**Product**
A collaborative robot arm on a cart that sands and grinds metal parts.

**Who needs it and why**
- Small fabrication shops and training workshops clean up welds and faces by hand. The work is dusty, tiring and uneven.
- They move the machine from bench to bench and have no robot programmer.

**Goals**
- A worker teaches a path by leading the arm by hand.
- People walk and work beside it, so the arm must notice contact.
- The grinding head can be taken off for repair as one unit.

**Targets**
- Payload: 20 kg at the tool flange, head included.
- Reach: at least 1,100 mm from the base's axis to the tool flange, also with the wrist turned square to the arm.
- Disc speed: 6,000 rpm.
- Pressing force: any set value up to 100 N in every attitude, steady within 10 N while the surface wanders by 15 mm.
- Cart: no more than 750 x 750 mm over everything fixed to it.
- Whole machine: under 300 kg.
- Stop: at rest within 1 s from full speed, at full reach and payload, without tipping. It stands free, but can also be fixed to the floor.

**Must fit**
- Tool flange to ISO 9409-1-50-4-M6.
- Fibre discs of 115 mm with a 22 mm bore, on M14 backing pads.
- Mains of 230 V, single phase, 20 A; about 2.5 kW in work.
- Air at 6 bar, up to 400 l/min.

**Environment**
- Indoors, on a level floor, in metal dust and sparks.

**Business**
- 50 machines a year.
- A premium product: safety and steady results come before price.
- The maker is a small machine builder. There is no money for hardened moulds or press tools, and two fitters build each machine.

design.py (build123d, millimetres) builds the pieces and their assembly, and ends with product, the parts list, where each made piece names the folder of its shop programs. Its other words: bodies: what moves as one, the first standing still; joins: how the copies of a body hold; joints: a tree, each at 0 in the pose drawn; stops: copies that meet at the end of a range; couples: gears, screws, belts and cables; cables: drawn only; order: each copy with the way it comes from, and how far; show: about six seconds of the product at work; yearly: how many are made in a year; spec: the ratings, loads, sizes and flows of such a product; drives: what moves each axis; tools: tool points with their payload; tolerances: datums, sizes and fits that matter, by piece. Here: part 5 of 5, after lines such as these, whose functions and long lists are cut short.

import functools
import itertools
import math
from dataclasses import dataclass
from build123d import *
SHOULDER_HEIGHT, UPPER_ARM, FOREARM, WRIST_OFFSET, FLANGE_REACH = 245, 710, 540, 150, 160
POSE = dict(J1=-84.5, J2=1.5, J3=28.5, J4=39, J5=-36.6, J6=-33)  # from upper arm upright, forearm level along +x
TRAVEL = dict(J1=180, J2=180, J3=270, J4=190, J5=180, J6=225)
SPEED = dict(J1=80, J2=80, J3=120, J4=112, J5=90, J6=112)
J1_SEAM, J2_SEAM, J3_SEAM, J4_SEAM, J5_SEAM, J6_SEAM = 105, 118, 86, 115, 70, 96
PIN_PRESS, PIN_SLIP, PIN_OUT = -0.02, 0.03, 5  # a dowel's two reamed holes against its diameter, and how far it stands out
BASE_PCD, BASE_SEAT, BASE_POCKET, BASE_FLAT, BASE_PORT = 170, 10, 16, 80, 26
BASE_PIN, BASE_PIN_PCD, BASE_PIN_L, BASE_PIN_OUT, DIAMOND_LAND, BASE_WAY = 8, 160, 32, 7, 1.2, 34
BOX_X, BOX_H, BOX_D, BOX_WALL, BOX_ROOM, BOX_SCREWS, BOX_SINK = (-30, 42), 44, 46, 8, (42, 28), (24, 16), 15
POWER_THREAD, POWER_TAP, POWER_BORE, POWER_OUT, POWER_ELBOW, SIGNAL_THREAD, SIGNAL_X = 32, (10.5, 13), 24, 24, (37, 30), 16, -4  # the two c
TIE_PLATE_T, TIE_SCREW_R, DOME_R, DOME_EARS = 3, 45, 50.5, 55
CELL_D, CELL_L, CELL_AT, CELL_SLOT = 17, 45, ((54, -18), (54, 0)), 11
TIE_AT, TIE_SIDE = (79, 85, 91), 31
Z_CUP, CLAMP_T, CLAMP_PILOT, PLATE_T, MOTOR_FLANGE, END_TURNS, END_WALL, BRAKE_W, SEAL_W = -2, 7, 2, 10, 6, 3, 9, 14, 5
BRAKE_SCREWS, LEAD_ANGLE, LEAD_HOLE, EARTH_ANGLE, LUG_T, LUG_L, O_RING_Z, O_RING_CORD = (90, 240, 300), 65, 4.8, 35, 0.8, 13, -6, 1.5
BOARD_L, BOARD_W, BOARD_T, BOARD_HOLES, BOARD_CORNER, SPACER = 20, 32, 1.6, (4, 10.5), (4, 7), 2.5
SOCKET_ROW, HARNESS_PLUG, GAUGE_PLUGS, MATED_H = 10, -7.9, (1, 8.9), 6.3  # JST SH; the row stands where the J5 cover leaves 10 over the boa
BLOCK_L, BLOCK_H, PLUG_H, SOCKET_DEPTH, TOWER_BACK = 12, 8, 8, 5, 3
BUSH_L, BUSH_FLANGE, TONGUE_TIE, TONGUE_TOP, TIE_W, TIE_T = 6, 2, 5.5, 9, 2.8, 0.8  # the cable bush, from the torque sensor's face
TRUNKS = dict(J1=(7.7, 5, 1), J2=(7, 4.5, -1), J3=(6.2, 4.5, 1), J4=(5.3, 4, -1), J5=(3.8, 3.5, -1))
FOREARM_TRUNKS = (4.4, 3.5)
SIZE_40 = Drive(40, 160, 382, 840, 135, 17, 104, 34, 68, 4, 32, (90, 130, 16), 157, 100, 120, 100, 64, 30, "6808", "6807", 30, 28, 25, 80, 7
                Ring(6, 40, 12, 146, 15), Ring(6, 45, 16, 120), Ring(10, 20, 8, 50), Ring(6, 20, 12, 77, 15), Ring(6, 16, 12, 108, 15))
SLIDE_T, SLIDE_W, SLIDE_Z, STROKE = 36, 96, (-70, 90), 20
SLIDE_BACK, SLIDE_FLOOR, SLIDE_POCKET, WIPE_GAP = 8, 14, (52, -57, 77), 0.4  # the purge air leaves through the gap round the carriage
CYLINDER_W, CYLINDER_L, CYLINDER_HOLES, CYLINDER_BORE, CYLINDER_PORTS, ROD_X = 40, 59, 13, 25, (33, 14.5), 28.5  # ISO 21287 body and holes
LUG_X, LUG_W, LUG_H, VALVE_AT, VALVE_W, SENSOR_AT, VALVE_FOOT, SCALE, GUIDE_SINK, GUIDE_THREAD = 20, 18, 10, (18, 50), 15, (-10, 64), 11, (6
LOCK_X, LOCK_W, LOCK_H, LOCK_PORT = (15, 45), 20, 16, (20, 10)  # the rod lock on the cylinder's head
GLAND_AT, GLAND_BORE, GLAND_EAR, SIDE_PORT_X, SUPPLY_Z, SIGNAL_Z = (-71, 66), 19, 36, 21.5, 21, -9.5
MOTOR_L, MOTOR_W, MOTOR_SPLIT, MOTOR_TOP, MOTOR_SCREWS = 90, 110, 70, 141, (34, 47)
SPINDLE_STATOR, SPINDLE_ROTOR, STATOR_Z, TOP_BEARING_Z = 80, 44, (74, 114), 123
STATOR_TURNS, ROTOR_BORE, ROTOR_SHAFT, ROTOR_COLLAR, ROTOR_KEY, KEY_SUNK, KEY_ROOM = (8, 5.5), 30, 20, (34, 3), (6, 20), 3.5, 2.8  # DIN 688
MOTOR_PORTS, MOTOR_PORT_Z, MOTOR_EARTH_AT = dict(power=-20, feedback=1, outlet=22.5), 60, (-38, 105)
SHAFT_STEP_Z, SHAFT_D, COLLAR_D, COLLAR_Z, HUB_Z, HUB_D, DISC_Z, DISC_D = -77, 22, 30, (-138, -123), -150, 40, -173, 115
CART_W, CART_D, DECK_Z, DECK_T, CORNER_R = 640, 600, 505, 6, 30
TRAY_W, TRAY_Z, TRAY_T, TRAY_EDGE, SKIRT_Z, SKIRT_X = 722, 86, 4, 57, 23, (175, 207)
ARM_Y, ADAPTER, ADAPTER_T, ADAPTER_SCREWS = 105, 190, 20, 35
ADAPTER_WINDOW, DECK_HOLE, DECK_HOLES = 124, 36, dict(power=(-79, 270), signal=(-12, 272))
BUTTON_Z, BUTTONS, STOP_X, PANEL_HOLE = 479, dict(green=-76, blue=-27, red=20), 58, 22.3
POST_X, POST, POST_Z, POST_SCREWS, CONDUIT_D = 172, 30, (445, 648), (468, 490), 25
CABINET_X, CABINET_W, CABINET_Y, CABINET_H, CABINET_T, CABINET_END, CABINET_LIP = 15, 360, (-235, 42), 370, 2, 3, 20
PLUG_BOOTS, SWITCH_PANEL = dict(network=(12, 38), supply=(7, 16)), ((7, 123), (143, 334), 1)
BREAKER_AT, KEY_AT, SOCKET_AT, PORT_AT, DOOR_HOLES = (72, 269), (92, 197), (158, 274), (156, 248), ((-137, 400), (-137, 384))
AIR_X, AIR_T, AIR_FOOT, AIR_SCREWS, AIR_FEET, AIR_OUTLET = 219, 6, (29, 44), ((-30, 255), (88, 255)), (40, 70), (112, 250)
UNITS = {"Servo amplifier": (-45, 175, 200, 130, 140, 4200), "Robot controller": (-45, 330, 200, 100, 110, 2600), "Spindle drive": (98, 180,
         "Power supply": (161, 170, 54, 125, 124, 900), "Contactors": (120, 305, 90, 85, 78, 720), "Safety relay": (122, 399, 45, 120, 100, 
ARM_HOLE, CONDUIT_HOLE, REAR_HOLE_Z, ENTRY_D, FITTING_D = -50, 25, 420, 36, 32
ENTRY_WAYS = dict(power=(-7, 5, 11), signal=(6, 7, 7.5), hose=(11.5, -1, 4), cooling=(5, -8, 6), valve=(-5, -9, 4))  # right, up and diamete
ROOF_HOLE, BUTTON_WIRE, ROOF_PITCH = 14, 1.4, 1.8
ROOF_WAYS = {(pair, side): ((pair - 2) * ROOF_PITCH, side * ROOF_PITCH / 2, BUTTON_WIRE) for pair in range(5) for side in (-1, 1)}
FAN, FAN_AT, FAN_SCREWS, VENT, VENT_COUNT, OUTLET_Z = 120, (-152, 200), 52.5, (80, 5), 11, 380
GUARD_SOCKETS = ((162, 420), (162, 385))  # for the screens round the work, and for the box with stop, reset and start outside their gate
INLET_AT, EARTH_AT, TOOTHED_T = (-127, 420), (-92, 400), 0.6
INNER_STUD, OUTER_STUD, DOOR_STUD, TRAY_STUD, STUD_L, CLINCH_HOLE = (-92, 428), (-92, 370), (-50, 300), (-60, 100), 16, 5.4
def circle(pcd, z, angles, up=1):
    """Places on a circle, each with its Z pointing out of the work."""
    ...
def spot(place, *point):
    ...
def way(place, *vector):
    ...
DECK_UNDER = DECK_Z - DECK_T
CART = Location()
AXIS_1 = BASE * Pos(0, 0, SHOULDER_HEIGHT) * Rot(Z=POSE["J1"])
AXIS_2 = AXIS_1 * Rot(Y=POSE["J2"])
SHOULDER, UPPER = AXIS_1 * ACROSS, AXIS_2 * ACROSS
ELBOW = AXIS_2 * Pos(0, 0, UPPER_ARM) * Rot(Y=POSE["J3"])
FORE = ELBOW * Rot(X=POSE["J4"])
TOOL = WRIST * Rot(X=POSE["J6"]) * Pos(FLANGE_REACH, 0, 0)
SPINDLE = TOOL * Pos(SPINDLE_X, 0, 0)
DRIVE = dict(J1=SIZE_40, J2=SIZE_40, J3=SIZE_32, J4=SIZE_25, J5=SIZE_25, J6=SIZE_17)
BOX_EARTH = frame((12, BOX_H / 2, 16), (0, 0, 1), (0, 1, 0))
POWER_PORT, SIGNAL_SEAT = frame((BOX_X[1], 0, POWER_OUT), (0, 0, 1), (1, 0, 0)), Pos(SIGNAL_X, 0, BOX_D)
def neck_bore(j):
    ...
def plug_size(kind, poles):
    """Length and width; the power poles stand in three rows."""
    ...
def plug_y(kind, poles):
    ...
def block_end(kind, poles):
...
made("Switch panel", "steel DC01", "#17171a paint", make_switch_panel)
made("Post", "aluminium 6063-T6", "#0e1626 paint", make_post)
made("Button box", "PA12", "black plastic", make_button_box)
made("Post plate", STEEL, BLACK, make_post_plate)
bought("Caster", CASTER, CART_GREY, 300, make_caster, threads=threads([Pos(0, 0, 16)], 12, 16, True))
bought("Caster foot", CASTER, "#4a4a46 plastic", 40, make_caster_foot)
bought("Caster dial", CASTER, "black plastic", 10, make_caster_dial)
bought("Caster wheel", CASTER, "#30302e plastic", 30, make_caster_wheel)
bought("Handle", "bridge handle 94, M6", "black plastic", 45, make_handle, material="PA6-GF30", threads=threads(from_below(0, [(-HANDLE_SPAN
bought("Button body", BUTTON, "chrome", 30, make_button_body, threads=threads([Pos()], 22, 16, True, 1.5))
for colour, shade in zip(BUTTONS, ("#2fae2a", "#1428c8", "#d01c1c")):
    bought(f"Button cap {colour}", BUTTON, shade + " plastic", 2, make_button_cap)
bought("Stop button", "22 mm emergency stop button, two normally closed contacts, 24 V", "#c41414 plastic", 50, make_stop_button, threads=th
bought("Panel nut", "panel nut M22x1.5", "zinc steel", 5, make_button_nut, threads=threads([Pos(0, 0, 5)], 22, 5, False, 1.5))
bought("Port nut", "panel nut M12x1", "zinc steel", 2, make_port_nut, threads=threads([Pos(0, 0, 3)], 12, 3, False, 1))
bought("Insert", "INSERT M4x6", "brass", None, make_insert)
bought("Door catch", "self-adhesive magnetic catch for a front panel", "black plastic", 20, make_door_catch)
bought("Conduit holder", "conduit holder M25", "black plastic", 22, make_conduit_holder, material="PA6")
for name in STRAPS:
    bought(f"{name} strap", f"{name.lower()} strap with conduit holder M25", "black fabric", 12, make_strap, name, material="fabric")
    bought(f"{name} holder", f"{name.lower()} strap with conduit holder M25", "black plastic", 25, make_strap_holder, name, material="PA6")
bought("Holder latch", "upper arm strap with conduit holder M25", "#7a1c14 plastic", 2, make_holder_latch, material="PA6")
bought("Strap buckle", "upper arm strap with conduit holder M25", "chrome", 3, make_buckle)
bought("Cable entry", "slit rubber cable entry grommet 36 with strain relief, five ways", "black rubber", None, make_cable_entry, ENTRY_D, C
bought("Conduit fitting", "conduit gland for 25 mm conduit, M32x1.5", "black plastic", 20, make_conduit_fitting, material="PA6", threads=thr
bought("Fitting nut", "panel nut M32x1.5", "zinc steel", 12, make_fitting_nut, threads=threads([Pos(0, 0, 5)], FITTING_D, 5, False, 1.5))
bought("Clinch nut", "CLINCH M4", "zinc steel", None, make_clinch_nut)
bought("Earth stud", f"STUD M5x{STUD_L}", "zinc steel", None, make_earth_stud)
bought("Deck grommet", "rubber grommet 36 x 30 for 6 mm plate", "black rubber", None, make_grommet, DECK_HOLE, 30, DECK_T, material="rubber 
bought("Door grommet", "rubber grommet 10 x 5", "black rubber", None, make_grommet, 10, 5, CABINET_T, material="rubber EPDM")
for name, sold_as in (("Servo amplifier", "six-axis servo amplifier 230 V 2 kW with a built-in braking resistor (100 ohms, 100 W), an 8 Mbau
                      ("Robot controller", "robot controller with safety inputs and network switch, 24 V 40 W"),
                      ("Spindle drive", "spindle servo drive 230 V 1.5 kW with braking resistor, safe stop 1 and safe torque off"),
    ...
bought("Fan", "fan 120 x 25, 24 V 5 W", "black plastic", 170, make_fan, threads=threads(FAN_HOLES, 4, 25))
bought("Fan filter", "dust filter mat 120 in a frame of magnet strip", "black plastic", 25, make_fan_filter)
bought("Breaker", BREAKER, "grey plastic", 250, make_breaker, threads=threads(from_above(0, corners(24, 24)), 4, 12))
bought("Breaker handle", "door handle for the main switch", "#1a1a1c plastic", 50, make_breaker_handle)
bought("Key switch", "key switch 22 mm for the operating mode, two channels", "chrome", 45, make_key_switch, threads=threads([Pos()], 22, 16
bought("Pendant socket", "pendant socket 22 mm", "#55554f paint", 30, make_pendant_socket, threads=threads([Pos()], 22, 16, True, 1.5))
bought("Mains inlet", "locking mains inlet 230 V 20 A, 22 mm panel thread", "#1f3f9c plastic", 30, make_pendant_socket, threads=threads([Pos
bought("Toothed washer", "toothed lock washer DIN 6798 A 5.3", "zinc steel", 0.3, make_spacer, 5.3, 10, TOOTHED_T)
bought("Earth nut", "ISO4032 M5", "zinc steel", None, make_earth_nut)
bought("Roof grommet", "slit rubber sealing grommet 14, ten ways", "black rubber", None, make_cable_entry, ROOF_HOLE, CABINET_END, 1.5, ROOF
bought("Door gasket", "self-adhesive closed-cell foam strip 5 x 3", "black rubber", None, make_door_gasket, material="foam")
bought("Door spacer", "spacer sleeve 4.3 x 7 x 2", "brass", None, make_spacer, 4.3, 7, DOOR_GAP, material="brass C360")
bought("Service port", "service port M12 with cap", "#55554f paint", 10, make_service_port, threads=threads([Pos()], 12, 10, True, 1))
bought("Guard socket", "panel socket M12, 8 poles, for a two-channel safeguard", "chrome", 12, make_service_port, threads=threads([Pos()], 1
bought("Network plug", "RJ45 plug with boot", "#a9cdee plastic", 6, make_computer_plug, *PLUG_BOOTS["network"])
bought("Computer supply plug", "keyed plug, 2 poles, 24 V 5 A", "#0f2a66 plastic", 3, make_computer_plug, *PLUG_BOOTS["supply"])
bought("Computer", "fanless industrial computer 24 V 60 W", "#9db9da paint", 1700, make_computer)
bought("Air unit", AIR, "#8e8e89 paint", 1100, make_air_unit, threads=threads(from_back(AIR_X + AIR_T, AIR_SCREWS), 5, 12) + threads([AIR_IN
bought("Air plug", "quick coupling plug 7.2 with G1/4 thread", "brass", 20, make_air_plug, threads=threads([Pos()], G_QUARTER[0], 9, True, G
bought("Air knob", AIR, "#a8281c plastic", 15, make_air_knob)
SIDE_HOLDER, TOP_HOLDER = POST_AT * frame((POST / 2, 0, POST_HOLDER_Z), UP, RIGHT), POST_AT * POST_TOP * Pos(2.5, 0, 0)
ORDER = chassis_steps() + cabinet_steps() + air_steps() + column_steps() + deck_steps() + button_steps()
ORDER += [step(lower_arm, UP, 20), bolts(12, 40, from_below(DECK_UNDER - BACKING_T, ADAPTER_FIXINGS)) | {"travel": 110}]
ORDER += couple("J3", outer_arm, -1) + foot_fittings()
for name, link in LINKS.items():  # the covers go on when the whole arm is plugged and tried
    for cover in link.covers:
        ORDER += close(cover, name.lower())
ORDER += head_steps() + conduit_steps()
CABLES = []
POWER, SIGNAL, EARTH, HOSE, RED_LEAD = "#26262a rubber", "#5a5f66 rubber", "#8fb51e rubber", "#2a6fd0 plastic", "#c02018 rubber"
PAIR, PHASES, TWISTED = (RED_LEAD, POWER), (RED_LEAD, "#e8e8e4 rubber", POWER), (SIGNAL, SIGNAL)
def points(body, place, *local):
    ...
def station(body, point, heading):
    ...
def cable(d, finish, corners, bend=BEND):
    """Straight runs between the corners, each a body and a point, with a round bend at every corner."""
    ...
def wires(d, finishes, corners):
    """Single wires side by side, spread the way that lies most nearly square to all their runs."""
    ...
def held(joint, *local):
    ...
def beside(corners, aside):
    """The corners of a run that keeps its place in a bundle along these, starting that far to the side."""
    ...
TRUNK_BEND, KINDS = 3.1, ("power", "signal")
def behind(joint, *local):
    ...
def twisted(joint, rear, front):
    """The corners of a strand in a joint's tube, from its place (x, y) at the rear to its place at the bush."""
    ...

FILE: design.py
def through(joint, kind):
    """From the block's tower over the saddle, through the tube, and out past the bush's tongue."""
    j, (power, signal, side) = DRIVE[joint], TRUNKS[joint]
    d, y = (power, side * signal / 2) if kind == "power" else (signal, -side * power / 2)
    x, level = -0.35 * (j.guide_bore - d), SADDLE_Z + d / 2
    return (behind(joint, (j.block_r - BLOCK_L / 2 + TOWER_BACK, -y, level), (x, -y, level)) + twisted(joint, (x, y), (j.tongue_x - d / 2, y))
            + points(DRIVEN[joint], BUSH_AT[joint], (j.tongue_x - d / 2, y, TONGUE_TOP - 1)))


def plug_mouth(joint, kind, out=0):
    j = DRIVE[joint]
    return behind(joint, (j.block_r + (plug_size(kind, j.poles)[0] + 1) / 2 + out, plug_y(kind, j.poles), BLOCK_H + PLUG_H / 2))


def onward(run, length):
    """The run with its last straight made longer."""
    (_, a), (body, b) = run[-2:]
    return run[:-1] + [(body, b + (b - a).normalized() * length)]


def into_plug(run, joint, kind, straight):
    """An S from the end of the run into a plug of that joint's block."""
    return onward(run, straight) + plug_mouth(joint, kind, straight) + plug_mouth(joint, kind)


def on_foot(*local):
    return points("upper arm", UPPER * FOOT, *local)


for k, (kind, finish) in enumerate(zip(KINDS, (POWER, SIGNAL))):
    d = {joint: sizes[k] for joint, sizes in TRUNKS.items()}
    # J1's length ends in the inserts of the base's connectors, which unclip and pass the base's way.
    in_box = [(2.5, 0, -20), (2.5, 0, POWER_OUT), (BOX_X[1] - 2, 0, POWER_OUT)] if kind == "power" else [(SIGNAL_X, 0, -20), (SIGNAL_X, 0, BOX_D - 2)]
    cable(d["J1"], finish, onward(through("J1", kind), J1_SEAM - BASE_PORT - SIZE_40.z_flange - 3 - TONGUE_TOP) + points("cart", BOX_AT, *in_box), TRUNK_BEND)
    cable(d["J2"], finish, into_plug(through("J2", kind), "J1", kind, 11), TRUNK_BEND)
    side, high = TIE_SIDE + (-TRUNKS["J3"][1] / 2, TRUNKS["J3"][0] / 2)[k], TIE_PLATE_T + d["J3"] / 2
    cable(d["J3"], finish, onward(through("J3", kind), (38, 24)[k]) + points("upper arm", UPPER, ((-146, -134)[k], 600, (4, -4)[k]), (-140, 480, (4, -4)[k]), (-178, 190, (4, -4)[k]))
          + on_foot((TIE_AT[-1] + 20, side, high), (TIE_AT[0] - (13.5, 10)[k], side, high)) + plug_mouth("J2", kind, (9, 7)[k]) + plug_mouth("J2", kind), TRUNK_BEND)
    cable(d["J4"], finish, into_plug(through("J4", kind), "J3", kind, 12), TRUNK_BEND)
    cable(d["J5"], finish, into_plug(through("J5", kind), "J6", kind, 7.5), TRUNK_BEND)
    side = (-10, 10)[k]
    cable(FOREARM_TRUNKS[k], finish, plug_mouth("J4", kind) + plug_mouth("J4", kind, 15.5) + points("forearm", FORE, (300, 38, side), (450, 24, side)) + plug_mouth("J5", kind, 8) + plug_mouth("J5", kind), TRUNK_BEND)

# At each joint: motor, its earth, brake, encoder board and gauges. The board's six cores are drawn as two strands
for joint, j in DRIVE.items():
    back, face, lug = j.z_back, j.block_r - BLOCK_L / 2, j.earth_seat()
    hole, riser = spot(circle(j.brake_pcd, 0, [LEAD_ANGLE])[0], 0, 0, 0)[:2], spot(lug, *EARTH_RISER)
    end = -block_end("power", j.poles)
    entry = [(face, hole[1], back - 5.5)] if hole[1] < end - 1 else [(j.block_r, end + 7, back - 5.5), (j.block_r, end, back - 5.5)]
    wires(1.3, PHASES, held(joint, (*hole, j.z_ledge - END_TURNS), (*hole, back - 5.5), *entry))
    cable(1.6, EARTH, held(joint, spot(lug, LUG_L, 0, EARTH_RISER[2]), riser, (*riser[:2], back - 1.5), (face + BLOCK_L, riser[1], back - 1.5)))
    wires(1.2, PAIR, behind(joint, (face - 4.5, 11.5, 0), (face - 4.5, 11.5, 4.2), (face, 11.5, 4.2)))
    # The leads rise straight out of the board's mated plugs before they bend.
    row, top, aside = -j.board_r - SOCKET_ROW + 0.45, SPACER + BOARD_T, j.board_r + 2
    over = top + MATED_H + 3.6
    for side in (-0.6, 0.6):
        cable(1.2, SIGNAL, behind(joint, (row, side - HARNESS_PLUG, top), (row, side - HARNESS_PLUG, over), (row + 9, side * 1.2 - HARNESS_PLUG + 2, over), (-4, aside + side * 1.2, 6),
                                  (face, plug_y("signal", j.poles) + 3 + side * 1.2, 6)), 3)
    lip = j.guide_bore / 2 - 0.65
    front = BUSH_AT.get(joint, SEAT_AT[joint] * Pos(0, 0, j.z_flange + 4))
    for side, y in zip((-0.5, 0.5), GAUGE_PLUGS):
        cable(0.9, SIGNAL, behind(joint, (row, -y, top), (row, -y, over), (-lip - 10, -side, GAUGE_EYE_Z), (-lip, -side, GAUGE_EYE_Z)) + twisted(joint, (-lip, side), (-lip, side))
              + points(DRIVEN[joint], front, (-lip, side, 7), (3.5 - neck_bore(j) / 2, side, 7), (0.35 - neck_bore(j) / 2, side, 2)), 3)

for (x, y), end in zip(CELL_AT, ((33, block_end("power", SIZE_40.poles)), (SIZE_40.block_r + BLOCK_L / 2, -23))):
    for finish, z in zip(PAIR, (16.6, 15.2)):
        cable(1.2, finish, on_foot((x, y, z), (x - 4, y, z)) + behind("J2", (*end, z - BRAKE_W)))
LAMP_END = block_end("signal", SIZE_40.poles)
wires(1.2, PAIR, points("shoulder", SHOULDER, (75, 35, 0), (55, 35, 0), (-33, 22, LAMP_END + 10)) + behind("J1", (SIZE_40.block_r, LAMP_END + 10, 5), (SIZE_40.block_r, LAMP_END, 5)))


def cart(*world):
    return points("cart", CART, *world)


def terminal(name, right, up):
    x, z, _, depth, *_ = UNITS[name]
    return x + right, BACK_WALL - depth, z + up


def loop(d, finish, a, b, lane, low=None):
    """Leaves both ends along Y, and crosses in the lane; a lead to the door hangs down to low, so that the door can be lifted clear."""
    slack = [(a[0], lane, low), (b[0], lane, low)] if low else []
    cable(d, finish, cart(a, (a[0], lane, a[2]), *slack, (b[0], lane, b[2]), b))


def behind_door(at, depth, right=0, up=0):
    return at[0] + right, DOOR_FACE + depth, at[1] + up


AMPLIFIER, CONTROLLER, SPINDLE_DRIVE, SUPPLY, CONTACTORS, RELAY = (functools.partial(terminal, name) for name in UNITS)
BREAKER_BACK = CABINET_T + 55
loop(7, POWER, (INLET_AT[0], CABINET_Y[1] - 16, INLET_AT[1]), behind_door(BREAKER_AT, BREAKER_BACK, -15, 18), -152, 215)
loop(3, EARTH, (INLET_AT[0] + 6, CABINET_Y[1] - 16, INLET_AT[1] - 6), (EARTH_AT[0], CABINET_Y[1] - 12, EARTH_AT[1]), 5)
loop(7, POWER, behind_door(BREAKER_AT, BREAKER_BACK, 0, -18), CONTACTORS(10, 22), -140, 125)
loop(5, POWER, behind_door(BREAKER_AT, BREAKER_BACK, 18, -18), SUPPLY(0, 32), -160, 105)
loop(7, POWER, CONTACTORS(-28, -22), AMPLIFIER(70, 45), -125)
loop(6, POWER, CONTACTORS(0, -22), SPINDLE_DRIVE(0, 50), -122)
loop(4, RED_LEAD, SUPPLY(-8, 46), CONTROLLER(80, -35), -114)
loop(4, RED_LEAD, SUPPLY(-8, -44), AMPLIFIER(80, -50), -118)
loop(3, RED_LEAD, SUPPLY(8, -34), SPINDLE_DRIVE(10, -44), -112)
# The safety relay: its supply, a lead to each contactor's coil, their mirror contacts, the controller, the spindle drive's safe stop, the pendant's stop,
# its enabling switch, the mode key, and the two sockets for safeguards.
loop(3, RED_LEAD, SUPPLY(8, 46), RELAY(14, -36), -95)
for right, coil in ((-12, -20), (4, 28)):
    loop(3, RED_LEAD, RELAY(right, -36), CONTACTORS(coil, 26), -92)
loop(3, SIGNAL, RELAY(-4, -36), CONTACTORS(-2, 26), -92)
loop(4, SIGNAL, RELAY(-12, -10), CONTROLLER(84, 38), -95)
loop(3, SIGNAL, RELAY(18, -22), SPINDLE_DRIVE(27, 30), -119)
loop(4, SIGNAL, behind_door(SOCKET_AT, 16, 5), RELAY(14, 8), -188, 115)
loop(3, SIGNAL, behind_door(SOCKET_AT, 16, 1, 6), RELAY(6, 0), -198, 108)
loop(3.5, SIGNAL, behind_door(KEY_AT, 15, -2), RELAY(-4, -2), -206, 110)
for (x, z), end in zip(GUARD_SOCKETS, (RELAY(14, 28), RELAY(14, -10))):
    loop(4, SIGNAL, (x, CABINET_Y[1] - 10, z), end, -104)
loop(4, SIGNAL, CONTROLLER(20, -35), AMPLIFIER(20, 50), -106)
loop(4, SIGNAL, CONTROLLER(50, -35), SPINDLE_DRIVE(-16, 20), -135)
for at, depth, right, lane in ((SOCKET_AT, 16, 22, -174), (PORT_AT, 10, 12, -167)):
    loop(3.5, SIGNAL, behind_door(at, depth, -2), CONTROLLER(right, -10), lane, 110)
wires(1.5, PAIR, cart(SUPPLY(0, -20), (UNITS["Power supply"][0], -112, 150), (CABINET_LEFT + CABINET_T + 25, -112, FAN_AT[1] - 55)))

# The buttons' leads leave their box together, and go down through the cabinet's roof. Blue is the reset; it and the stop button's two channels go to the safety relay.
BUTTON_ENDS = (CONTROLLER(40, 38), RELAY(-14, 14), CONTROLLER(60, 38), RELAY(-2, 26), RELAY(10, 38))
for pair, (x, end) in enumerate(zip((*BUTTONS.values(), STOP_X - 3, STOP_X + 3), BUTTON_ENDS)):
    right, up, _ = ROOF_WAYS[pair, 1]
    hole_x, hole_y, run = BUTTON_LEAD_HOLE[0] + right, BUTTON_LEAD_HOLE[1], -CART_D / 2 + 43.6 - 0.8 * right
    route = cart((x, -CART_D / 2 + 32, BUTTON_Z), (x, run, BUTTON_Z), (hole_x, run, BUTTON_Z), (hole_x, hole_y, BUTTON_Z), (hole_x, hole_y, end[2]), (hole_x, -160, end[2]), (end[0], -115, end[2]), end)
    for side, finish in zip((-1, 1), PAIR):
        cable(BUTTON_WIRE, finish, beside(route, Vector(0, 0, side * up)))

# The computer: network and supply.
(hole_x, upper_z), (_, lower_z) = DOOR_HOLES
x, y, z = spot(COMPUTER_PLUGS[2], 0, 0, PLUG_BOOTS["network"][1])
cable(5, "#2fbf5a rubber", cart((x, y, z), (x, y, z + 10), (x - 28, y - 3, upper_z + 2), (hole_x, y - 3, upper_z),
                                (hole_x, -108, upper_z), (hole_x, -108, 285), (CONTROLLER(-50, 20)[0], -108, 285), (CONTROLLER(-50, 20)[0], -108, CONTROLLER(-50, 20)[2]), CONTROLLER(-50, 20)))
x, y, z = spot(COMPUTER_PLUGS[0], 0, 0, PLUG_BOOTS["supply"][1])
cable(5, "#0f2a66 rubber", cart((x, y, z), (x, y, lower_z - 14), (hole_x, y, lower_z), (hole_x, -145, lower_z), (-20, -145, 190), (SUPPLY(0, 20)[0], -145, SUPPLY(0, 20)[2]), SUPPLY(0, 20)))

INNER_EARTH, OUTER_EARTH = (INNER_STUD[0], CABINET_Y[1] - STUD_L, INNER_STUD[1]), (OUTER_STUD[0], BACK_WALL + STUD_L, OUTER_STUD[1])

# The arm's two cables and its earth lead go down through the deck, the cables into the cabinet from behind and the lead to the stud outside on its back.
ENTRY = {name: (ARM_HOLE + right, REAR_HOLE_Z + up, d) for name, (right, up, d) in ENTRY_WAYS.items()}
PLUG_ENDS = dict(power=spot(BOX_AT * POWER_PORT, POWER_ELBOW[1], 0, POWER_ELBOW[0]), signal=spot(BOX_AT * SIGNAL_SEAT, 0, 0, 26))
for kind, finish, past, end, run in (("power", POWER, 3, AMPLIFIER(-14, 50), -124), ("signal", SIGNAL, 7, AMPLIFIER(1, 40), -122)):
    (x, z, d), start, (down_x, down_y) = ENTRY[kind], PLUG_ENDS[kind], DECK_HOLES[kind]
    cable(d, finish, cart(start, (start[0], down_y + past + (kind == "signal") * 2, start[2]), (down_x, down_y + past, DECK_UNDER - 12), (down_x, down_y + past, z), (x, 110, z), (x, run, z), (end[0], run, end[2]), end), 3.05)
down_x, down_y = DECK_HOLES["signal"]
cable(3, EARTH, points("cart", BOX_AT * BOX_EARTH, (LUG_L, 0, EARTH_RISER[2]), (down_y - 10 - spot(BOX_AT * BOX_EARTH, 0, 0, 0)[1], 0, EARTH_RISER[2]))
      + cart((down_x, down_y - 10, 440), (OUTER_STUD[0], 100, OUTER_STUD[1]), OUTER_EARTH))

# Earth: the inlet has its own screw; the studs take the arm, the tray, the door and the three units on mains.
cable(3, EARTH, cart(OUTER_EARTH, (OUTER_STUD[0], 75, OUTER_STUD[1]), (*TRAY_STUD, 150), (*TRAY_STUD, TRAY_Z - TRAY_T + STUD_L)))
loop(3, EARTH, INNER_EARTH, behind_door(DOOR_STUD, STUD_L), -195, 190)
for end, run in ((AMPLIFIER(-60, 52), -103), (SPINDLE_DRIVE(18, 60), -131), (SUPPLY(10, 10), -134)):
    loop(3, EARTH, INNER_EARTH, end, run)

# The air unit's two valves.
x, z, d = ENTRY["valve"]
cable(d, SIGNAL, cart((AIR_X + AIR_T, AIR_OUTLET[0] - 4, AIR_OUTLET[1] + 4), (175, AIR_OUTLET[0] - 4, AIR_OUTLET[1] + 4), (x, 70, z), (x, -10, z), (CONTROLLER(-30, 38)[0], -76, z),
                      (CONTROLLER(-30, 38)[0], -76, CONTROLLER(-30, 38)[2]), CONTROLLER(-30, 38)))


def slide(*local):
    return points("flange", TOOL, *local)


def motor(*local):
    return points("carriage", SPINDLE, *local)


# Inside the slide: the leads of valve, encoder and force sensor, the air to the valve, and the hoses to both ends of the cylinder and to the rod lock. All cross above the lug's way.
WALL_Y, SOCKET_Y, VALVE_SIDE, CROSSING = -SLIDE_POCKET[0] / 2, 8 - SLIDE_W / 2, VALVE_AT[0] - VALVE_W / 2, ROD_TOP + STROKE / 2 + 3
wires(1.1, PAIR, slide((SIDE_PORT_X - 3, SOCKET_Y, SIGNAL_Z), (SIDE_PORT_X - 3, WALL_Y + 3, SIGNAL_Z), (15.6, WALL_Y + 3, 6), (15.6, WALL_Y + 3, 44), (15.6, VALVE_SIDE, 44)))
cable(1.6, SIGNAL, slide((SIDE_PORT_X, SOCKET_Y, SIGNAL_Z), (SIDE_PORT_X, WALL_Y + 3, SIGNAL_Z), (17.8, WALL_Y + 3, 6), (17.8, WALL_Y + 3, 48), (17.8, WALL_Y + 6, SENSOR_AT[1] - 4)))
cable(1.6, SIGNAL, slide((SIDE_PORT_X + 3, SOCKET_Y, SIGNAL_Z), (SIDE_PORT_X + 3, -CYLINDER_W / 2, SIGNAL_Z)))
cable(4, HOSE, slide((SIDE_PORT_X, WALL_Y, SUPPLY_Z), (SIDE_PORT_X, WALL_Y + 13.5, SUPPLY_Z), (SIDE_PORT_X, WALL_Y + 13.5, CROSSING), (SIDE_PORT_X, VALVE_SIDE, CROSSING)))
x, y = CYLINDER_PORTS
cable(4, HOSE, slide((x, y, CYLINDER_Z[1] + 2), (x, y, VALVE_AT[1] - 13)))
cable(4, HOSE, slide((x, -y, CYLINDER_Z[1] + 2), (x, -y, CROSSING), (x, VALVE_SIDE, CROSSING)))
*_, reach, outlet = ELBOWS["Lock elbow"]
cable(4, HOSE, slide(spot(LOCK_PORT_AT, outlet, 0, reach), (LOCK_PORT[0], LOCK_W / 2 + reach, VALVE_AT[1] - 21)))
# Inside the spindle motor: the phases, and the leads of Hall sensors and thermistor.
for d, finishes, x, y, z in ((1.7, PHASES, MOTOR_PORTS["power"], -24, MOTOR_PORT_Z), (1.2, TWISTED, MOTOR_PORTS["feedback"], -31, MOTOR_PORT_Z + 1.5)):
    wires(d, finishes, motor((x, 8 - MOTOR_W / 2, z), (x, y, z), (x, y, STATOR_Z[0] - STATOR_TURNS[0])))
MOUTH_Y = CABINET_Y[1] - 12


def eye(body, place, height, side):
    """The conduit's way through a holder."""
    return station(body, (place * Pos(0, 0, height)).position, Vector(way(place, side, 0, 0)))


def span(start, end, *waypoints):
    """A free length of conduit between two holders."""
    line = [Vector(start[1]), *(((CART if body == "cart" else FRAMES[body]) * Pos(*p)).position for body, *p in waypoints), Vector(end[1])]
    return [station(w[0], p, (p - a).normalized() + (b - p).normalized()) for w, a, p, b in zip(waypoints, line, line[1:], line[2:])] + [end]


# The conduit slides in its holders. It is drawn smooth, without its ribs
riser, over_post = spot(SIDE_HOLDER, 0, 0, HOLDER_AXIS)[:2], eye("cart", TOP_HOLDER * Pos(HOLDER_SHIFT, 0, 0), HOLDER_AXIS, -1)
knee = over_post[1][2] - (riser[0] - over_post[1][0]) * math.tan(math.radians(POST_TILT))
cable(CONDUIT_D, "#33507c plastic", cart((CONDUIT_HOLE, MOUTH_Y, REAR_HOLE_Z), (CONDUIT_HOLE, 110, REAR_HOLE_Z), (*riser, 350), (*riser, knee), over_post[1]), 3.1)
on_upper_arm = eye("upper arm", UPPER * strap_holder_frame("Upper arm"), CONDUIT_D / 2 + 5, -1)
on_forearm = eye("forearm", FORE * strap_holder_frame("Forearm"), STRAPS["Forearm"][4] + CONDUIT_D / 2 + 5, -1)

CABLES[-1]["through"] += [
    *span(over_post, on_upper_arm, ("cart", 122, 317, 695), ("cart", 53, 320, 668), ("cart", -28, 310, 634), ("shoulder", -91, -119, -190), ("shoulder", -137, -33, -165),
          ("upper arm", -128, 72, -131), ("upper arm", -117, 181, -87)),
    *span(on_upper_arm, on_forearm, ("upper arm", -114, 409, -80), ("upper arm", -119, 517, -109), ("upper arm", -98, 623, -131), ("elbow", -102, -21, -70), ("elbow", -58, 58, -22),
          ("elbow", 32, 93, 5), ("forearm", 125, 89, -54), ("forearm", 222, 82, -33), ("forearm", 314, 59, 33)),
    *span(on_forearm, station("flange", (TOOL * Pos(-14, *GLAND_AT)).position, Vector(OUTWARD)), ("forearm", 494, -45, 90), ("forearm", 588, -33, 51), ("forearm", 625, -54, -2),
          ("wrist", 39, 43, -87), ("wrist", -25, -29, -62), ("wrist", -44, -57, -7), ("wrist", -28, -55, 52), ("wrist", 20, -33, 88)),
    station("flange", (TOOL * Pos(-6, *GLAND_AT)).position, Vector(OUTWARD))]
CONDUIT = CABLES[-1]["through"]


def carried(d, finish, place, in_cabinet, in_head):
    """A lead from the cabinet through the conduit to the head, which keeps its place in the bore."""
    aside, inside = Vector(way(TOOL, 0, 1, 0)) * place[0] + Vector(RISING) * place[1], []
    for (_, _, before), (body, point, heading) in zip(CONDUIT[:0:-1], CONDUIT[-2::-1]):
        before, heading = Vector(before), Vector(heading)
        aside -= (before + heading) * (aside.dot(heading) / (1 + before.dot(heading)))
        inside.insert(0, station(body, Vector(point) + aside, heading))
    (x, _, z), (*start, run) = inside[0][1], in_cabinet
    cable(d, finish, cart(*start, (start[-1][0], run, start[-1][2]), (x, run, z), (x, MOUTH_Y, z)))
    y, z = GLAND_AT[0] + place[0], GLAND_AT[1] + place[1]
    cable(d, finish, slide((-14, y, z), (in_head[0], y, z)) + in_head[1])
    end = CABLES.pop()
    CABLES[-1]["through"] += inside[1:-1] + end["through"]


def mouth(name, body, port, out=0):
    *_, reach, outlet = ELBOWS[name]
    return points(body, port, (outlet + out, 0, reach))


def plugged(name, body, port, out):
    return mouth(name, body, port, out) + mouth(name, body, port)


def from_air_unit(name, right, up):
    x, z, _ = ENTRY[name]
    return (AIR_X + AIR_T, AIR_OUTLET[0] + right, AIR_OUTLET[1] + up), (165, AIR_OUTLET[0] + right, AIR_OUTLET[1] + up), (x, 90, z), (x, BACK_WALL, z)


# What the conduit carries: the spindle's screened motor cable of 4 x 1.5 mm2, its feedback cable, cooling air and earth of 2.5 mm2, and the slide's air and signals.
# The spindle's four loop upward behind the motor, and roll with the slide's stroke. Each ends in a plug or a push-in fitting, the earth in a ring terminal.
LUG_END = spot(MOTOR_EARTH, -LUG_L, 0, EARTH_RISER[2])
carried(7.5, POWER, (5.4, 0), (SPINDLE_DRIVE(-16, 55), -146), (34, slide((34, -66, 117)) + plugged("Spindle power connector", "carriage", SPINDLE * MOTOR_PORT["power"], 39)))
carried(4.5, SIGNAL, (-6.6, 1.8), (SPINDLE_DRIVE(0, 30), -154), (45, slide((45, -77.5, 105)) + plugged("Spindle feedback connector", "carriage", SPINDLE * MOTOR_PORT["feedback"], 27)))
carried(6, HOSE, (-2, 6), (*from_air_unit("cooling", 3, -3), -18), (29, slide((29, -73, 124)) + plugged("Cooling elbow", "carriage", SPINDLE * COOLING_PORT * Rot(Z=90), 12)))
carried(3.2, EARTH, (-6.3, -3), (INNER_EARTH, (INNER_STUD[0], 14, INNER_STUD[1]), (INNER_STUD[0], -6, INNER_STUD[1] + 19), -26), (55, motor((*LUG_END[:2], 78), LUG_END)))
carried(4, HOSE, (2.3, -6.8), (*from_air_unit("hose", -4, -4), -2), (SIDE_PORT_X + 1, plugged("Supply elbow", "flange", TOOL * SUPPLY_PORT, 6)))
carried(4, SIGNAL, (-2.5, -6.5), (CONTROLLER(70, 10), -84), (SIDE_PORT_X + 1, plugged("Slide connector", "flange", TOOL * SIGNAL_PORT, 10)))

if __name__ == "__main__":
    assembly = Compound(children=[
        *copies("Bearing 6803 outer ring"),  # Bearing 6803 outer ring
        *copies("Bearing 6803 inner ring"),  # Bearing 6803 inner ring
        *copies("Bearing 6804 outer ring"),  # Bearing 6804 outer ring
        *copies("Bearing 6804 inner ring"),  # Bearing 6804 inner ring
        *copies("Bearing 6805 outer ring"),  # Bearing 6805 outer ring
        *copies("Bearing 6805 inner ring"),  # Bearing 6805 inner ring
        *copies("Bearing 6806 outer ring"),  # Bearing 6806 outer ring
        *copies("Bearing 6806 inner ring"),  # Bearing 6806 inner ring
        *copies("Bearing 6807 outer ring"),  # Bearing 6807 outer ring
        *copies("Bearing 6807 inner ring"),  # Bearing 6807 inner ring
        *copies("Bearing 6808 outer ring"),  # Bearing 6808 outer ring
        *copies("Bearing 6808 inner ring"),  # Bearing 6808 inner ring
        *copies("Bearing 6003 outer ring"),  # Bearing 6003 outer ring
        *copies("Bearing 6003 inner ring"),  # Bearing 6003 inner ring
        *copies("Bearing 7005 outer ring"),  # Bearing 7005 outer ring
        *copies("Bearing 7005 inner ring"),  # Bearing 7005 inner ring
        *copies("Gear housing 40"),  # Gear housing 40
        *copies("Clamp ring 40"),  # Clamp ring 40
        *copies("Output hub 40"),  # Output hub 40
        *copies("Torque sensor 40"),  # Torque sensor 40
        *copies("Cable tube 40"),  # Cable tube 40
        *copies("Bearing plate 40"),  # Bearing plate 40
        *copies("Motor housing 40"),  # Motor housing 40
        *copies("Rotor shaft 40"),  # Rotor shaft 40
        *copies("Cable guide 40"),  # Cable guide 40
        *copies("Cable bush 40"),  # Cable bush 40
        *copies("Circular spline 40"),  # Circular spline 40
        *copies("Flexspline 40"),  # Flexspline 40
        *copies("Wave generator 40"),  # Wave generator 40
        *copies("Output bearing 40 outer ring"),  # Output bearing 40 outer ring
        *copies("Output bearing 40 inner ring"),  # Output bearing 40 inner ring
        *copies("Stator 40"),  # Stator 40
        *copies("Rotor 40"),  # Rotor 40
        *copies("Brake 40"),  # Brake 40
        *copies("Brake disc 40"),  # Brake disc 40
        *copies("Encoder ring 40"),  # Encoder ring 40
        *copies("Strain gauges 40"),  # Strain gauges 40
        *copies("Lip seal 40"),  # Lip seal 40
        *copies("Bore seal 40"),  # Bore seal 40
        *copies("O-ring 40"),  # O-ring 40
        *copies("Gear housing 32"),  # Gear housing 32
        *copies("Clamp ring 32"),  # Clamp ring 32
        *copies("Output hub 32"),  # Output hub 32
        *copies("Torque sensor 32"),  # Torque sensor 32
        *copies("Cable tube 32"),  # Cable tube 32
        *copies("Bearing plate 32"),  # Bearing plate 32
        *copies("Motor housing 32"),  # Motor housing 32
        *copies("Rotor shaft 32"),  # Rotor shaft 32
        *copies("Cable guide 32"),  # Cable guide 32
        *copies("Cable bush 32"),  # Cable bush 32
        *copies("Circular spline 32"),  # Circular spline 32
        *copies("Flexspline 32"),  # Flexspline 32
        *copies("Wave generator 32"),  # Wave generator 32
        *copies("Output bearing 32 outer ring"),  # Output bearing 32 outer ring
        *copies("Output bearing 32 inner ring"),  # Output bearing 32 inner ring
        *copies("Stator 32"),  # Stator 32
        *copies("Rotor 32"),  # Rotor 32
        *copies("Brake 32"),  # Brake 32
        *copies("Brake disc 32"),  # Brake disc 32
        *copies("Encoder ring 32"),  # Encoder ring 32
        *copies("Strain gauges 32"),  # Strain gauges 32
        *copies("Lip seal 32"),  # Lip seal 32
        *copies("Bore seal 32"),  # Bore seal 32
        *copies("O-ring 32"),  # O-ring 32
        *copies("Gear housing 25"),  # Gear housing 25
        *copies("Clamp ring 25"),  # Clamp ring 25
        *copies("Output hub 25"),  # Output hub 25
        *copies("Torque sensor 25"),  # Torque sensor 25
        *copies("Cable tube 25"),  # Cable tube 25
        *copies("Bearing plate 25"),  # Bearing plate 25
        *copies("Motor housing 25"),  # Motor housing 25
        *copies("Rotor shaft 25"),  # Rotor shaft 25
        *copies("Cable guide 25"),  # Cable guide 25
        *copies("Cable bush 25"),  # Cable bush 25
        *copies("Circular spline 25"),  # Circular spline 25
        *copies("Flexspline 25"),  # Flexspline 25
        *copies("Wave generator 25"),  # Wave generator 25
        *copies("Output bearing 25 outer ring"),  # Output bearing 25 outer ring
        *copies("Output bearing 25 inner ring"),  # Output bearing 25 inner ring
        *copies("Stator 25"),  # Stator 25
        *copies("Rotor 25"),  # Rotor 25
        *copies("Brake 25"),  # Brake 25
        *copies("Brake disc 25"),  # Brake disc 25
        *copies("Encoder ring 25"),  # Encoder ring 25
        *copies("Strain gauges 25"),  # Strain gauges 25
        *copies("Lip seal 25"),  # Lip seal 25
        *copies("Bore seal 25"),  # Bore seal 25
        *copies("O-ring 25"),  # O-ring 25
        *copies("Gear housing 17"),  # Gear housing 17
        *copies("Clamp ring 17"),  # Clamp ring 17
        *copies("Output hub 17"),  # Output hub 17
        *copies("Torque sensor 17"),  # Torque sensor 17
        *copies("Cable tube 17"),  # Cable tube 17
        *copies("Bearing plate 17"),  # Bearing plate 17
        *copies("Motor housing 17"),  # Motor housing 17
        *copies("Rotor shaft 17"),  # Rotor shaft 17
        *copies("Cable guide 17"),  # Cable guide 17
        *copies("Circular spline 17"),  # Circular spline 17
        *copies("Flexspline 17"),  # Flexspline 17
        *copies("Wave generator 17"),  # Wave generator 17
        *copies("Output bearing 17 outer ring"),  # Output bearing 17 outer ring
        *copies("Output bearing 17 inner ring"),  # Output bearing 17 inner ring
        *copies("Stator 17"),  # Stator 17
        *copies("Rotor 17"),  # Rotor 17
        *copies("Brake 17"),  # Brake 17
        *copies("Brake disc 17"),  # Brake disc 17
        *copies("Encoder ring 17"),  # Encoder ring 17
        *copies("Strain gauges 17"),  # Strain gauges 17
        *copies("Lip seal 17"),  # Lip seal 17
        *copies("Bore seal 17"),  # Bore seal 17
        *copies("O-ring 17"),  # O-ring 17
        *copies("Retaining ring 17"),  # Retaining ring 17
        *copies("Retaining ring 20"),  # Retaining ring 20
        *copies("Retaining ring 25"),  # Retaining ring 25
        *copies("Retaining ring 30"),  # Retaining ring 30
        *copies("Retaining ring 35"),  # Retaining ring 35
        *copies("Retaining ring 40"),  # Retaining ring 40
        *copies("Earth lug M3"),  # Earth lug M3
        *copies("Earth lug M4"),  # Earth lug M4
        *copies("Earth lug M5"),  # Earth lug M5
        *copies("Toothed washer M3"),  # Toothed washer M3
        *copies("Toothed washer M4"),  # Toothed washer M4
        *copies("Lead sleeve"),  # Lead sleeve
        *copies("Encoder board"),  # Encoder board
        *copies("Board spacer"),  # Board spacer
        *copies("Plug block 18"),  # Plug block 18
        *copies("Power plug 18"),  # Power plug 18
        *copies("Plug block 12"),  # Plug block 12
        *copies("Power plug 12"),  # Power plug 12
        *copies("Signal plug"),  # Signal plug
        *copies("Cable tie J1"),  # Cable tie J1
        *copies("Cable tie J2"),  # Cable tie J2
        *copies("Cable tie J3"),  # Cable tie J3
        *copies("Cable tie J4"),  # Cable tie J4
        *copies("Cable tie J5"),  # Cable tie J5
        *copies("Base"),  # Base
        *copies("Shoulder"),  # Shoulder
        *copies("Upper arm"),  # Upper arm
        *copies("Elbow"),  # Elbow
        *copies("Forearm"),  # Forearm
        *copies("Wrist"),  # Wrist
        *copies("Shoulder cover"),  # Shoulder cover
        *copies("Shoulder gasket"),  # Shoulder gasket
        *copies("J2 cover"),  # J2 cover
        *copies("J2 gasket"),  # J2 gasket
        *copies("J3 cover"),  # J3 cover
        *copies("J3 gasket"),  # J3 gasket
        *copies("Elbow cover"),  # Elbow cover
        *copies("Elbow gasket"),  # Elbow gasket
        *copies("J5 cover"),  # J5 cover
        *copies("J5 gasket"),  # J5 gasket
        *copies("Wrist cover"),  # Wrist cover
        *copies("Wrist gasket"),  # Wrist gasket
        *copies("J1 ring"),  # J1 ring
        *copies("J4 ring"),  # J4 ring
        *copies("J6 ring"),  # J6 ring
        *copies("Tool flange"),  # Tool flange
        *copies("Connector box"),  # Connector box
        *copies("Status lens"),  # Status lens
        *copies("Tie plate"),  # Tie plate
        *copies("Cell clamp"),  # Cell clamp
        *copies("Inner cover"),  # Inner cover
        *copies("Diamond pin"),  # Diamond pin
        *copies("Status lamp"),  # Status lamp
        *copies("Backup cell"),  # Backup cell
        *copies("Cell pad"),  # Cell pad
        *copies("Arm power connector"),  # Arm power connector
        *copies("Arm signal connector"),  # Arm signal connector
        *copies("Dowel 5x10"),  # Dowel 5x10
        *copies("Screw M3x16 with thread lock"),  # Screw M3x16 with thread lock
        *copies("Screw M6x20 with thread lock"),  # Screw M6x20 with thread lock
        *copies("Dowel 5x12"),  # Dowel 5x12
        *copies("Screw M10x20 with thread lock"),  # Screw M10x20 with thread lock
        *copies("Screw M6x45 with thread lock"),  # Screw M6x45 with thread lock
        *copies("Screw M4x8 with thread lock"),  # Screw M4x8 with thread lock
        *copies("Screw M3x20 with thread lock"),  # Screw M3x20 with thread lock
        *copies("Screw M6x40 with thread lock"),  # Screw M6x40 with thread lock
        *copies("Screw M3x10 with thread lock"),  # Screw M3x10 with thread lock
        *copies("Screw M2.5x10 with thread lock"),  # Screw M2.5x10 with thread lock
        *copies("Screw M2.5x16 with thread lock"),  # Screw M2.5x16 with thread lock
        *copies("Screw M6x16 with thread lock"),  # Screw M6x16 with thread lock
        *copies("Dowel 8x32"),  # Dowel 8x32
        *copies("Screw M8x25 with thread lock"),  # Screw M8x25 with thread lock
        *copies("Screw M4x40 with thread lock"),  # Screw M4x40 with thread lock
        *copies("Dowel 3x10"),  # Dowel 3x10
        *copies("Screw M5x16 with thread lock"),  # Screw M5x16 with thread lock
        *copies("Dowel 3x12"),  # Dowel 3x12
        *copies("Screw M4x35 with thread lock"),  # Screw M4x35 with thread lock
        *copies("Dowel 4x10"),  # Dowel 4x10
        *copies("Dowel 4x12"),  # Dowel 4x12
        *copies("Screw M8x16 with thread lock"),  # Screw M8x16 with thread lock
        *copies("Screw M5x40 with thread lock"),  # Screw M5x40 with thread lock
        *copies("Screw M5x12 with thread lock"),  # Screw M5x12 with thread lock
        *copies("Screw M3x30 with thread lock"),  # Screw M3x30 with thread lock
        *copies("Screw M3x6 with thread lock"),  # Screw M3x6 with thread lock
        *copies("Screw M4x30 with thread lock"),  # Screw M4x30 with thread lock
        *copies("Flange adapter"),  # Flange adapter
        *copies("Slide body"),  # Slide body
        *copies("Slide end cap"),  # Slide end cap
        *copies("Carriage"),  # Carriage
        *copies("Slide lug"),  # Slide lug
        *copies("Spindle block"),  # Spindle block
        *copies("Spindle nose"),  # Spindle nose
        *copies("Nose cap"),  # Nose cap
        *copies("Spindle clamp"),  # Spindle clamp
        *copies("Motor base"),  # Motor base
        *copies("Spindle motor housing"),  # Spindle motor housing
        *copies("Shield"),  # Shield
        *copies("Spindle shaft"),  # Spindle shaft
        *copies("Rotor sleeve"),  # Rotor sleeve
        *copies("Tool holder"),  # Tool holder
        *copies("Rail"),  # Rail
        *copies("Guide block"),  # Guide block
        *copies("Cylinder"),  # Cylinder
        *copies("Cylinder rod"),  # Cylinder rod
        *copies("Rod lock"),  # Rod lock
        *copies("Rod washer"),  # Rod washer
        *copies("Rod nut"),  # Rod nut
        *copies("Stroke plate"),  # Stroke plate
        *copies("Hose fitting"),  # Hose fitting
        *copies("Proportional valve"),  # Proportional valve
        *copies("Slide encoder"),  # Slide encoder
        *copies("Scale strip"),  # Scale strip
        *copies("Conduit gland"),  # Conduit gland
        *copies("Air fitting"),  # Air fitting
        *copies("Supply elbow"),  # Supply elbow
        *copies("Cooling elbow"),  # Cooling elbow
        *copies("Lock elbow"),  # Lock elbow
        *copies("Slide connector"),  # Slide connector
        *copies("Spindle power connector"),  # Spindle power connector
        *copies("Spindle feedback connector"),  # Spindle feedback connector
        *copies("Silencer"),  # Silencer
        *copies("Rating plate"),  # Rating plate
        *copies("Preload spring"),  # Preload spring
        *copies("Spindle stator"),  # Spindle stator
        *copies("Spindle rotor"),  # Spindle rotor
        *copies("Rotor key"),  # Rotor key
        *copies("Rotor nut"),  # Rotor nut
        *copies("Lock nut"),  # Lock nut
        *copies("Pad hub"),  # Pad hub
        *copies("Backing pad"),  # Backing pad
        *copies("Fibre disc"),  # Fibre disc
        *copies("Disc nut"),  # Disc nut
        *copies("Ballast plate"),  # Ballast plate
        *copies("Keel plate"),  # Keel plate
        *copies("Tray"),  # Tray
        *copies("Column"),  # Column
        *copies("Column cap"),  # Column cap
        *copies("Column foot"),  # Column foot
        *copies("Deck"),  # Deck
        *copies("Button rail"),  # Button rail
        *copies("Rear rail"),  # Rear rail
        *copies("Side rail"),  # Side rail
        *copies("Side panel"),  # Side panel
        *copies("Deck beam"),  # Deck beam
        *copies("Backing plate"),  # Backing plate
        *copies("Adapter plate"),  # Adapter plate
        *copies("Counterweight"),  # Counterweight
        *copies("Air bracket"),  # Air bracket
        *copies("Cabinet shell"),  # Cabinet shell
        *copies("Cabinet floor"),  # Cabinet floor
        *copies("Cabinet roof"),  # Cabinet roof
        *copies("Cabinet door"),  # Cabinet door
        *copies("Column strip"),  # Column strip
        *copies("Column rack"),  # Column rack
        *copies("Switch panel"),  # Switch panel
        *copies("Post"),  # Post
        *copies("Button box"),  # Button box
        *copies("Post plate"),  # Post plate
        *copies("Caster"),  # Caster
        *copies("Caster foot"),  # Caster foot
        *copies("Caster dial"),  # Caster dial
        *copies("Caster wheel"),  # Caster wheel
        *copies("Handle"),  # Handle
        *copies("Button body"),  # Button body
        *copies("Button cap green"),  # Button cap green
        *copies("Button cap blue"),  # Button cap blue
        *copies("Button cap red"),  # Button cap red
        *copies("Stop button"),  # Stop button
        *copies("Panel nut"),  # Panel nut
        *copies("Port nut"),  # Port nut
        *copies("Insert"),  # Insert
        *copies("Door catch"),  # Door catch
        *copies("Conduit holder"),  # Conduit holder
        *copies("Upper arm strap"),  # Upper arm strap
        *copies("Upper arm holder"),  # Upper arm holder
        *copies("Forearm strap"),  # Forearm strap
        *copies("Forearm holder"),  # Forearm holder
        *copies("Holder latch"),  # Holder latch
        *copies("Strap buckle"),  # Strap buckle
        *copies("Cable entry"),  # Cable entry
        *copies("Conduit fitting"),  # Conduit fitting
        *copies("Fitting nut"),  # Fitting nut
        *copies("Clinch nut"),  # Clinch nut
        *copies("Earth stud"),  # Earth stud
        *copies("Deck grommet"),  # Deck grommet
        *copies("Door grommet"),  # Door grommet
        *copies("Servo amplifier"),  # Servo amplifier
        *copies("Robot controller"),  # Robot controller
        *copies("Spindle drive"),  # Spindle drive
        *copies("Power supply"),  # Power supply
        *copies("Contactors"),  # Contactors
        *copies("Safety relay"),  # Safety relay
        *copies("Fan"),  # Fan
        *copies("Fan filter"),  # Fan filter
        *copies("Breaker"),  # Breaker
        *copies("Breaker handle"),  # Breaker handle
        *copies("Key switch"),  # Key switch
        *copies("Pendant socket"),  # Pendant socket
        *copies("Mains inlet"),  # Mains inlet
        *copies("Toothed washer"),  # Toothed washer
        *copies("Earth nut"),  # Earth nut
        *copies("Roof grommet"),  # Roof grommet
        *copies("Door gasket"),  # Door gasket
        *copies("Door spacer"),  # Door spacer
        *copies("Service port"),  # Service port
        *copies("Guard socket"),  # Guard socket
        *copies("Network plug"),  # Network plug
        *copies("Computer supply plug"),  # Computer supply plug
        *copies("Computer"),  # Computer
        *copies("Air unit"),  # Air unit
        *copies("Air plug"),  # Air plug
        *copies("Air knob"),  # Air knob
        *copies("Button screw M4x16 with thread lock"),  # Button screw M4x16 with thread lock
        *copies("Button screw M4x8 with thread lock"),  # Button screw M4x8 with thread lock
        *copies("Button screw M4x12 with thread lock"),  # Button screw M4x12 with thread lock
        *copies("Button screw M4x10 with thread lock"),  # Button screw M4x10 with thread lock
        *copies("Screw M8x30 with thread lock"),  # Screw M8x30 with thread lock
        *copies("Screw M5x8 with thread lock"),  # Screw M5x8 with thread lock
        *copies("Countersunk screw M8x35 with thread lock"),  # Countersunk screw M8x35 with thread lock
        *copies("Countersunk screw M8x16 with thread lock"),  # Countersunk screw M8x16 with thread lock
        *copies("Screw M12x40 with thread lock"),  # Screw M12x40 with thread lock
        *copies("Screw M4x10 with thread lock"),  # Screw M4x10 with thread lock
        *copies("Dowel 6x14"),  # Dowel 6x14
        *copies("Screw M4x12 with thread lock"),  # Screw M4x12 with thread lock
        *copies("Button screw M2.5x4 with thread lock"),  # Button screw M2.5x4 with thread lock
        *copies("Screw M4x16 with thread lock"),  # Screw M4x16 with thread lock
        *copies("Button screw M3x8 with thread lock"),  # Button screw M3x8 with thread lock
        *copies("Screw M4x25 with thread lock"),  # Screw M4x25 with thread lock
        *copies("Screw M5x10 with thread lock"),  # Screw M5x10 with thread lock
        *copies("Screw M4x20 with thread lock"),  # Screw M4x20 with thread lock
        *copies("Countersunk screw M6x20 with thread lock"),  # Countersunk screw M6x20 with thread lock
        *copies("Screw M5x25 with thread lock"),  # Screw M5x25 with thread lock
    ])

# ================================================================ the product
AXES = dict(J1=(AXIS_1, UP), J2=(AXIS_2, REAR), J3=(ELBOW, REAR), J4=(FORE, RIGHT), J5=(FORE * Pos(FOREARM, 0, 0), REAR), J6=(TOOL, RIGHT))
CHAIN = ["cart", "shoulder", "upper arm", "elbow", "forearm", "wrist", "flange"]
JOINTS, COUPLES, AXIS_DRIVES = [], [], []
for (name, (at, axis)), parent, child in zip(AXES.items(), CHAIN, CHAIN[1:]):
    j, unit, line = DRIVE[name], UNIT[name], {"at": spot(SEAT_AT[name], 0, 0, 0), "axis": way(at, *axis)}
    # The range is the bare arm's; the controller keeps it off the cart, and within the conduit's slack.
    JOINTS += [{"name": name, "type": "hinge", "on": parent, "moves": child, **line, "range": [-TRAVEL[name] - POSE[name], TRAVEL[name] - POSE[name]]},
               {"name": name + " rotor", "type": "hinge", "on": HOLDS[name], "moves": name + " rotor", **line}]
    COUPLES.append({"follows": name + " rotor", "drive": name, "ratio": j.ratio if HOLDS[name] == child else -j.ratio, "between": unit["Wave generator"] + unit["Flexspline"], "unit": True})
    AXIS_DRIVES.append({"joint": name, "by": unit["Stator"] + unit["Rotor"], "rated": j.rated, "peak": j.peak, "speed": SPEED[name], "brake": True})

product = {
    "name": "Collaborative grinding robot arm on a cart",
    "yearly": 50,

    "pieces": PIECES,
    "bodies": BODIES,
    "joins": JOINS,
    "joints": JOINTS + [{"name": "slide", "type": "slide", "on": "flange", "moves": "carriage", "at": spot(TOOL, ROD_X, 0, 0), "axis": RISING, "range": [-STROKE / 2, STROKE / 2]},
                        {"name": "spindle", "type": "hinge", "on": "carriage", "moves": "spindle", "at": spot(SPINDLE, 0, 0, 0), "axis": FALLING}],
    # The slide ends where its piston meets the bumpers in the cylinder's ends.
    "stops": [{"joint": "slide", "at": side * STROKE / 2, "between": ["Cylinder rod-1", "Cylinder-1"]} for side in (-1, 1)],
    "couples": COUPLES,
    "drives": AXIS_DRIVES + [{"joint": "slide", "by": ["Cylinder-1", "Cylinder rod-1"], "rated": 245, "peak": 290, "speed": 200, "brake": True},
                             {"joint": "spindle", "by": ["Spindle stator-1", "Spindle rotor-1"], "rated": 2.4, "peak": 7, "speed": 36000}],
    # The arm is rated for 20 kg at its flange: the head weighs about 8 kg, and the rest is load at the disc. Held level at full reach, that asks more of J2 and J3
    # than their reducers' rating at 2000 rpm, and less than their limits for average torque, 586 and 281 N m.
    "tools": [{"on": "Disc nut-1", "at": spot(SPINDLE, 9, 0, HUB_Z - PAD_STUD), "payload_kg": 12.5}],
    # Rails: mains 230 V 20 A from the inlet through the breaker to the 24 V 10 A supply (1.2 A) and to the two contactors in series, which feed the servo amplifier (9 A)
    #   and the spindle drive (7 A); 24 V, buffered for 1 s, for controller (2 A), computer (2.5 A), safety relay and contactor coils (0.6 A), brakes and the drives' logic (3.5 A), valves and fan (0.7 A);
    #   5 V from the amplifier through the signal trunks, and 3.3 V on each encoder board from its own regulator; 3 V from the two backup cells at J2, through the signal trunks,
    #   to each board's two Hall latches and turn counter, which go on counting with the mains off.
    # Motors J1 to J6: servo amplifier, arm power cable (19 x 0.75 mm2, screened), power connector, and from plug block to plug block the power trunks, which leave three cores at each joint;
    #   6 A at peak on J1 and J2, 4 A on J3, and 2 A at the wrist. What they give back as the arm is lowered or stopped goes into the amplifier's braking resistor.
    # Earth: a core of the power trunks goes through each plug block to a ring terminal on the motor housing, which is screwed bare to its link. The base and the spindle have leads of their own.
    # Brakes J1 to J6: the amplifier's brake outputs, arm signal cable, signal trunks, plug block, two leads at each joint. Status lamp: likewise, from the J1 block.
    # Encoders and torque sensors J1 to J6: servo amplifier, arm signal cable, signal trunks, plug block, encoder board; the leads of the two gauge bridges come through the cable tube.
    #   The bus runs at 8 Mbaud, ended at the amplifier and in the J6 block; every 100 us all six boards latch their angles on one call and answer in turn, and the amplifier passes the torques to the controller.
    # Spindle motor: spindle drive, motor cable in the conduit, 20 A at peak; its Hall sensors and thermistor: feedback cable.
    # Slide valve, rod lock, slide encoder and force sensor: controller, signal cable in the conduit; air from the coupling plug through the air unit, whose two valves the controller works,
    #   and the conduit's thin hose to the slide valve, which fills and vents both ends of the cylinder and holds the lock open; its exhaust purges the slide, and the elbow lets off what is too much.
    # Cooling air, 300 l/min while the spindle runs: air unit, the conduit's thick hose, the grooves round the stator, an M16 silencer. It keeps the motor's 170 W of loss to a rise of about 45 K.
    #   What passes the gap round the shaft leaves by the second silencer, so that under 0.003 bar stands on the nose bearings.
    # Safety relay, two channels each: stop button, pendant's stop, enabling switch, mode key, controller, and the two rear sockets for the screens and for the box outside their gate, whose start the relay passes to the controller.
    #   The key makes the enabling switch count in teaching, and the guard in automatic running; in teaching it also keeps the spindle drive's torque off. The other buttons are controller inputs. Fan: 24 V supply.
    # Stop, of category 1: the rod lock closes at once and holds the slide where it is; the spindle drive brakes the disc in 0.5 s; the amplifier ramps the arm down in 0.7 s, 2 rad/s2 at J2,
    #   which tips the cart by 670 N m at worst against the 850 N m of its weight. After 1 s the relay drops each contactor by a lead of its own, the brakes close on standing motors,
    #   and the air is dumped. It reads both mirror contacts, and closes again only on a reset: by the blue button in teaching, and by the box outside the gate in automatic running. With the mains lost, the buffer and the motors' own energy carry the same stop.
    #   Only a failed amplifier stops the arm on its brakes, which can rock the cart by up to 2.6 degrees; a fixed cell is bolted down through the four column feet.
    "cables": CABLES,
    # The holes of the base's two pins are held close enough for the 0.1 that the diamond pin forgives in their distance.
    "tolerances": {name: {"features": [{"at": [x, y, z], "d": BASE_PIN + fit, "position": 0.07} for x, y in holes]} for name, holes, z, fit in (
        ("Deck", DECK_PINS, DECK_T / 2, PIN_SLIP), ("Adapter plate", PLATE_PINS, -ADAPTER_T / 2, PIN_PRESS), ("Base", PLATE_PINS, BASE_PIN_OUT / 2, PIN_SLIP))},
    "order": GROUPS + ORDER,
    "show": [{"move": {"J1": -20, "J2": 22, "J3": 8, "J4": -39, "J5": -23.4, "J6": 33, "spindle": 720}, "seconds": 1.6},
             {"move": {"slide": -10, "spindle": 1440}, "seconds": 0.5, "steady": True},
             {"move": {"J1": 15, "slide": 8, "spindle": 2880}, "seconds": 1.3, "steady": True},
             {"move": {"J1": -15, "J2": 30, "J3": -5, "J5": -18.4, "slide": -8, "spindle": 4320}, "seconds": 1.3, "steady": True},
             {"move": {"J1": 0, "J2": 0, "J3": 0, "J4": 0, "J5": 0, "J6": 0, "slide": 0, "spindle": 5040}, "seconds": 1.6}],
    "spec": {"grams": 290000, "volts": 230, "watts": 2500, "rpm": 6000},
}
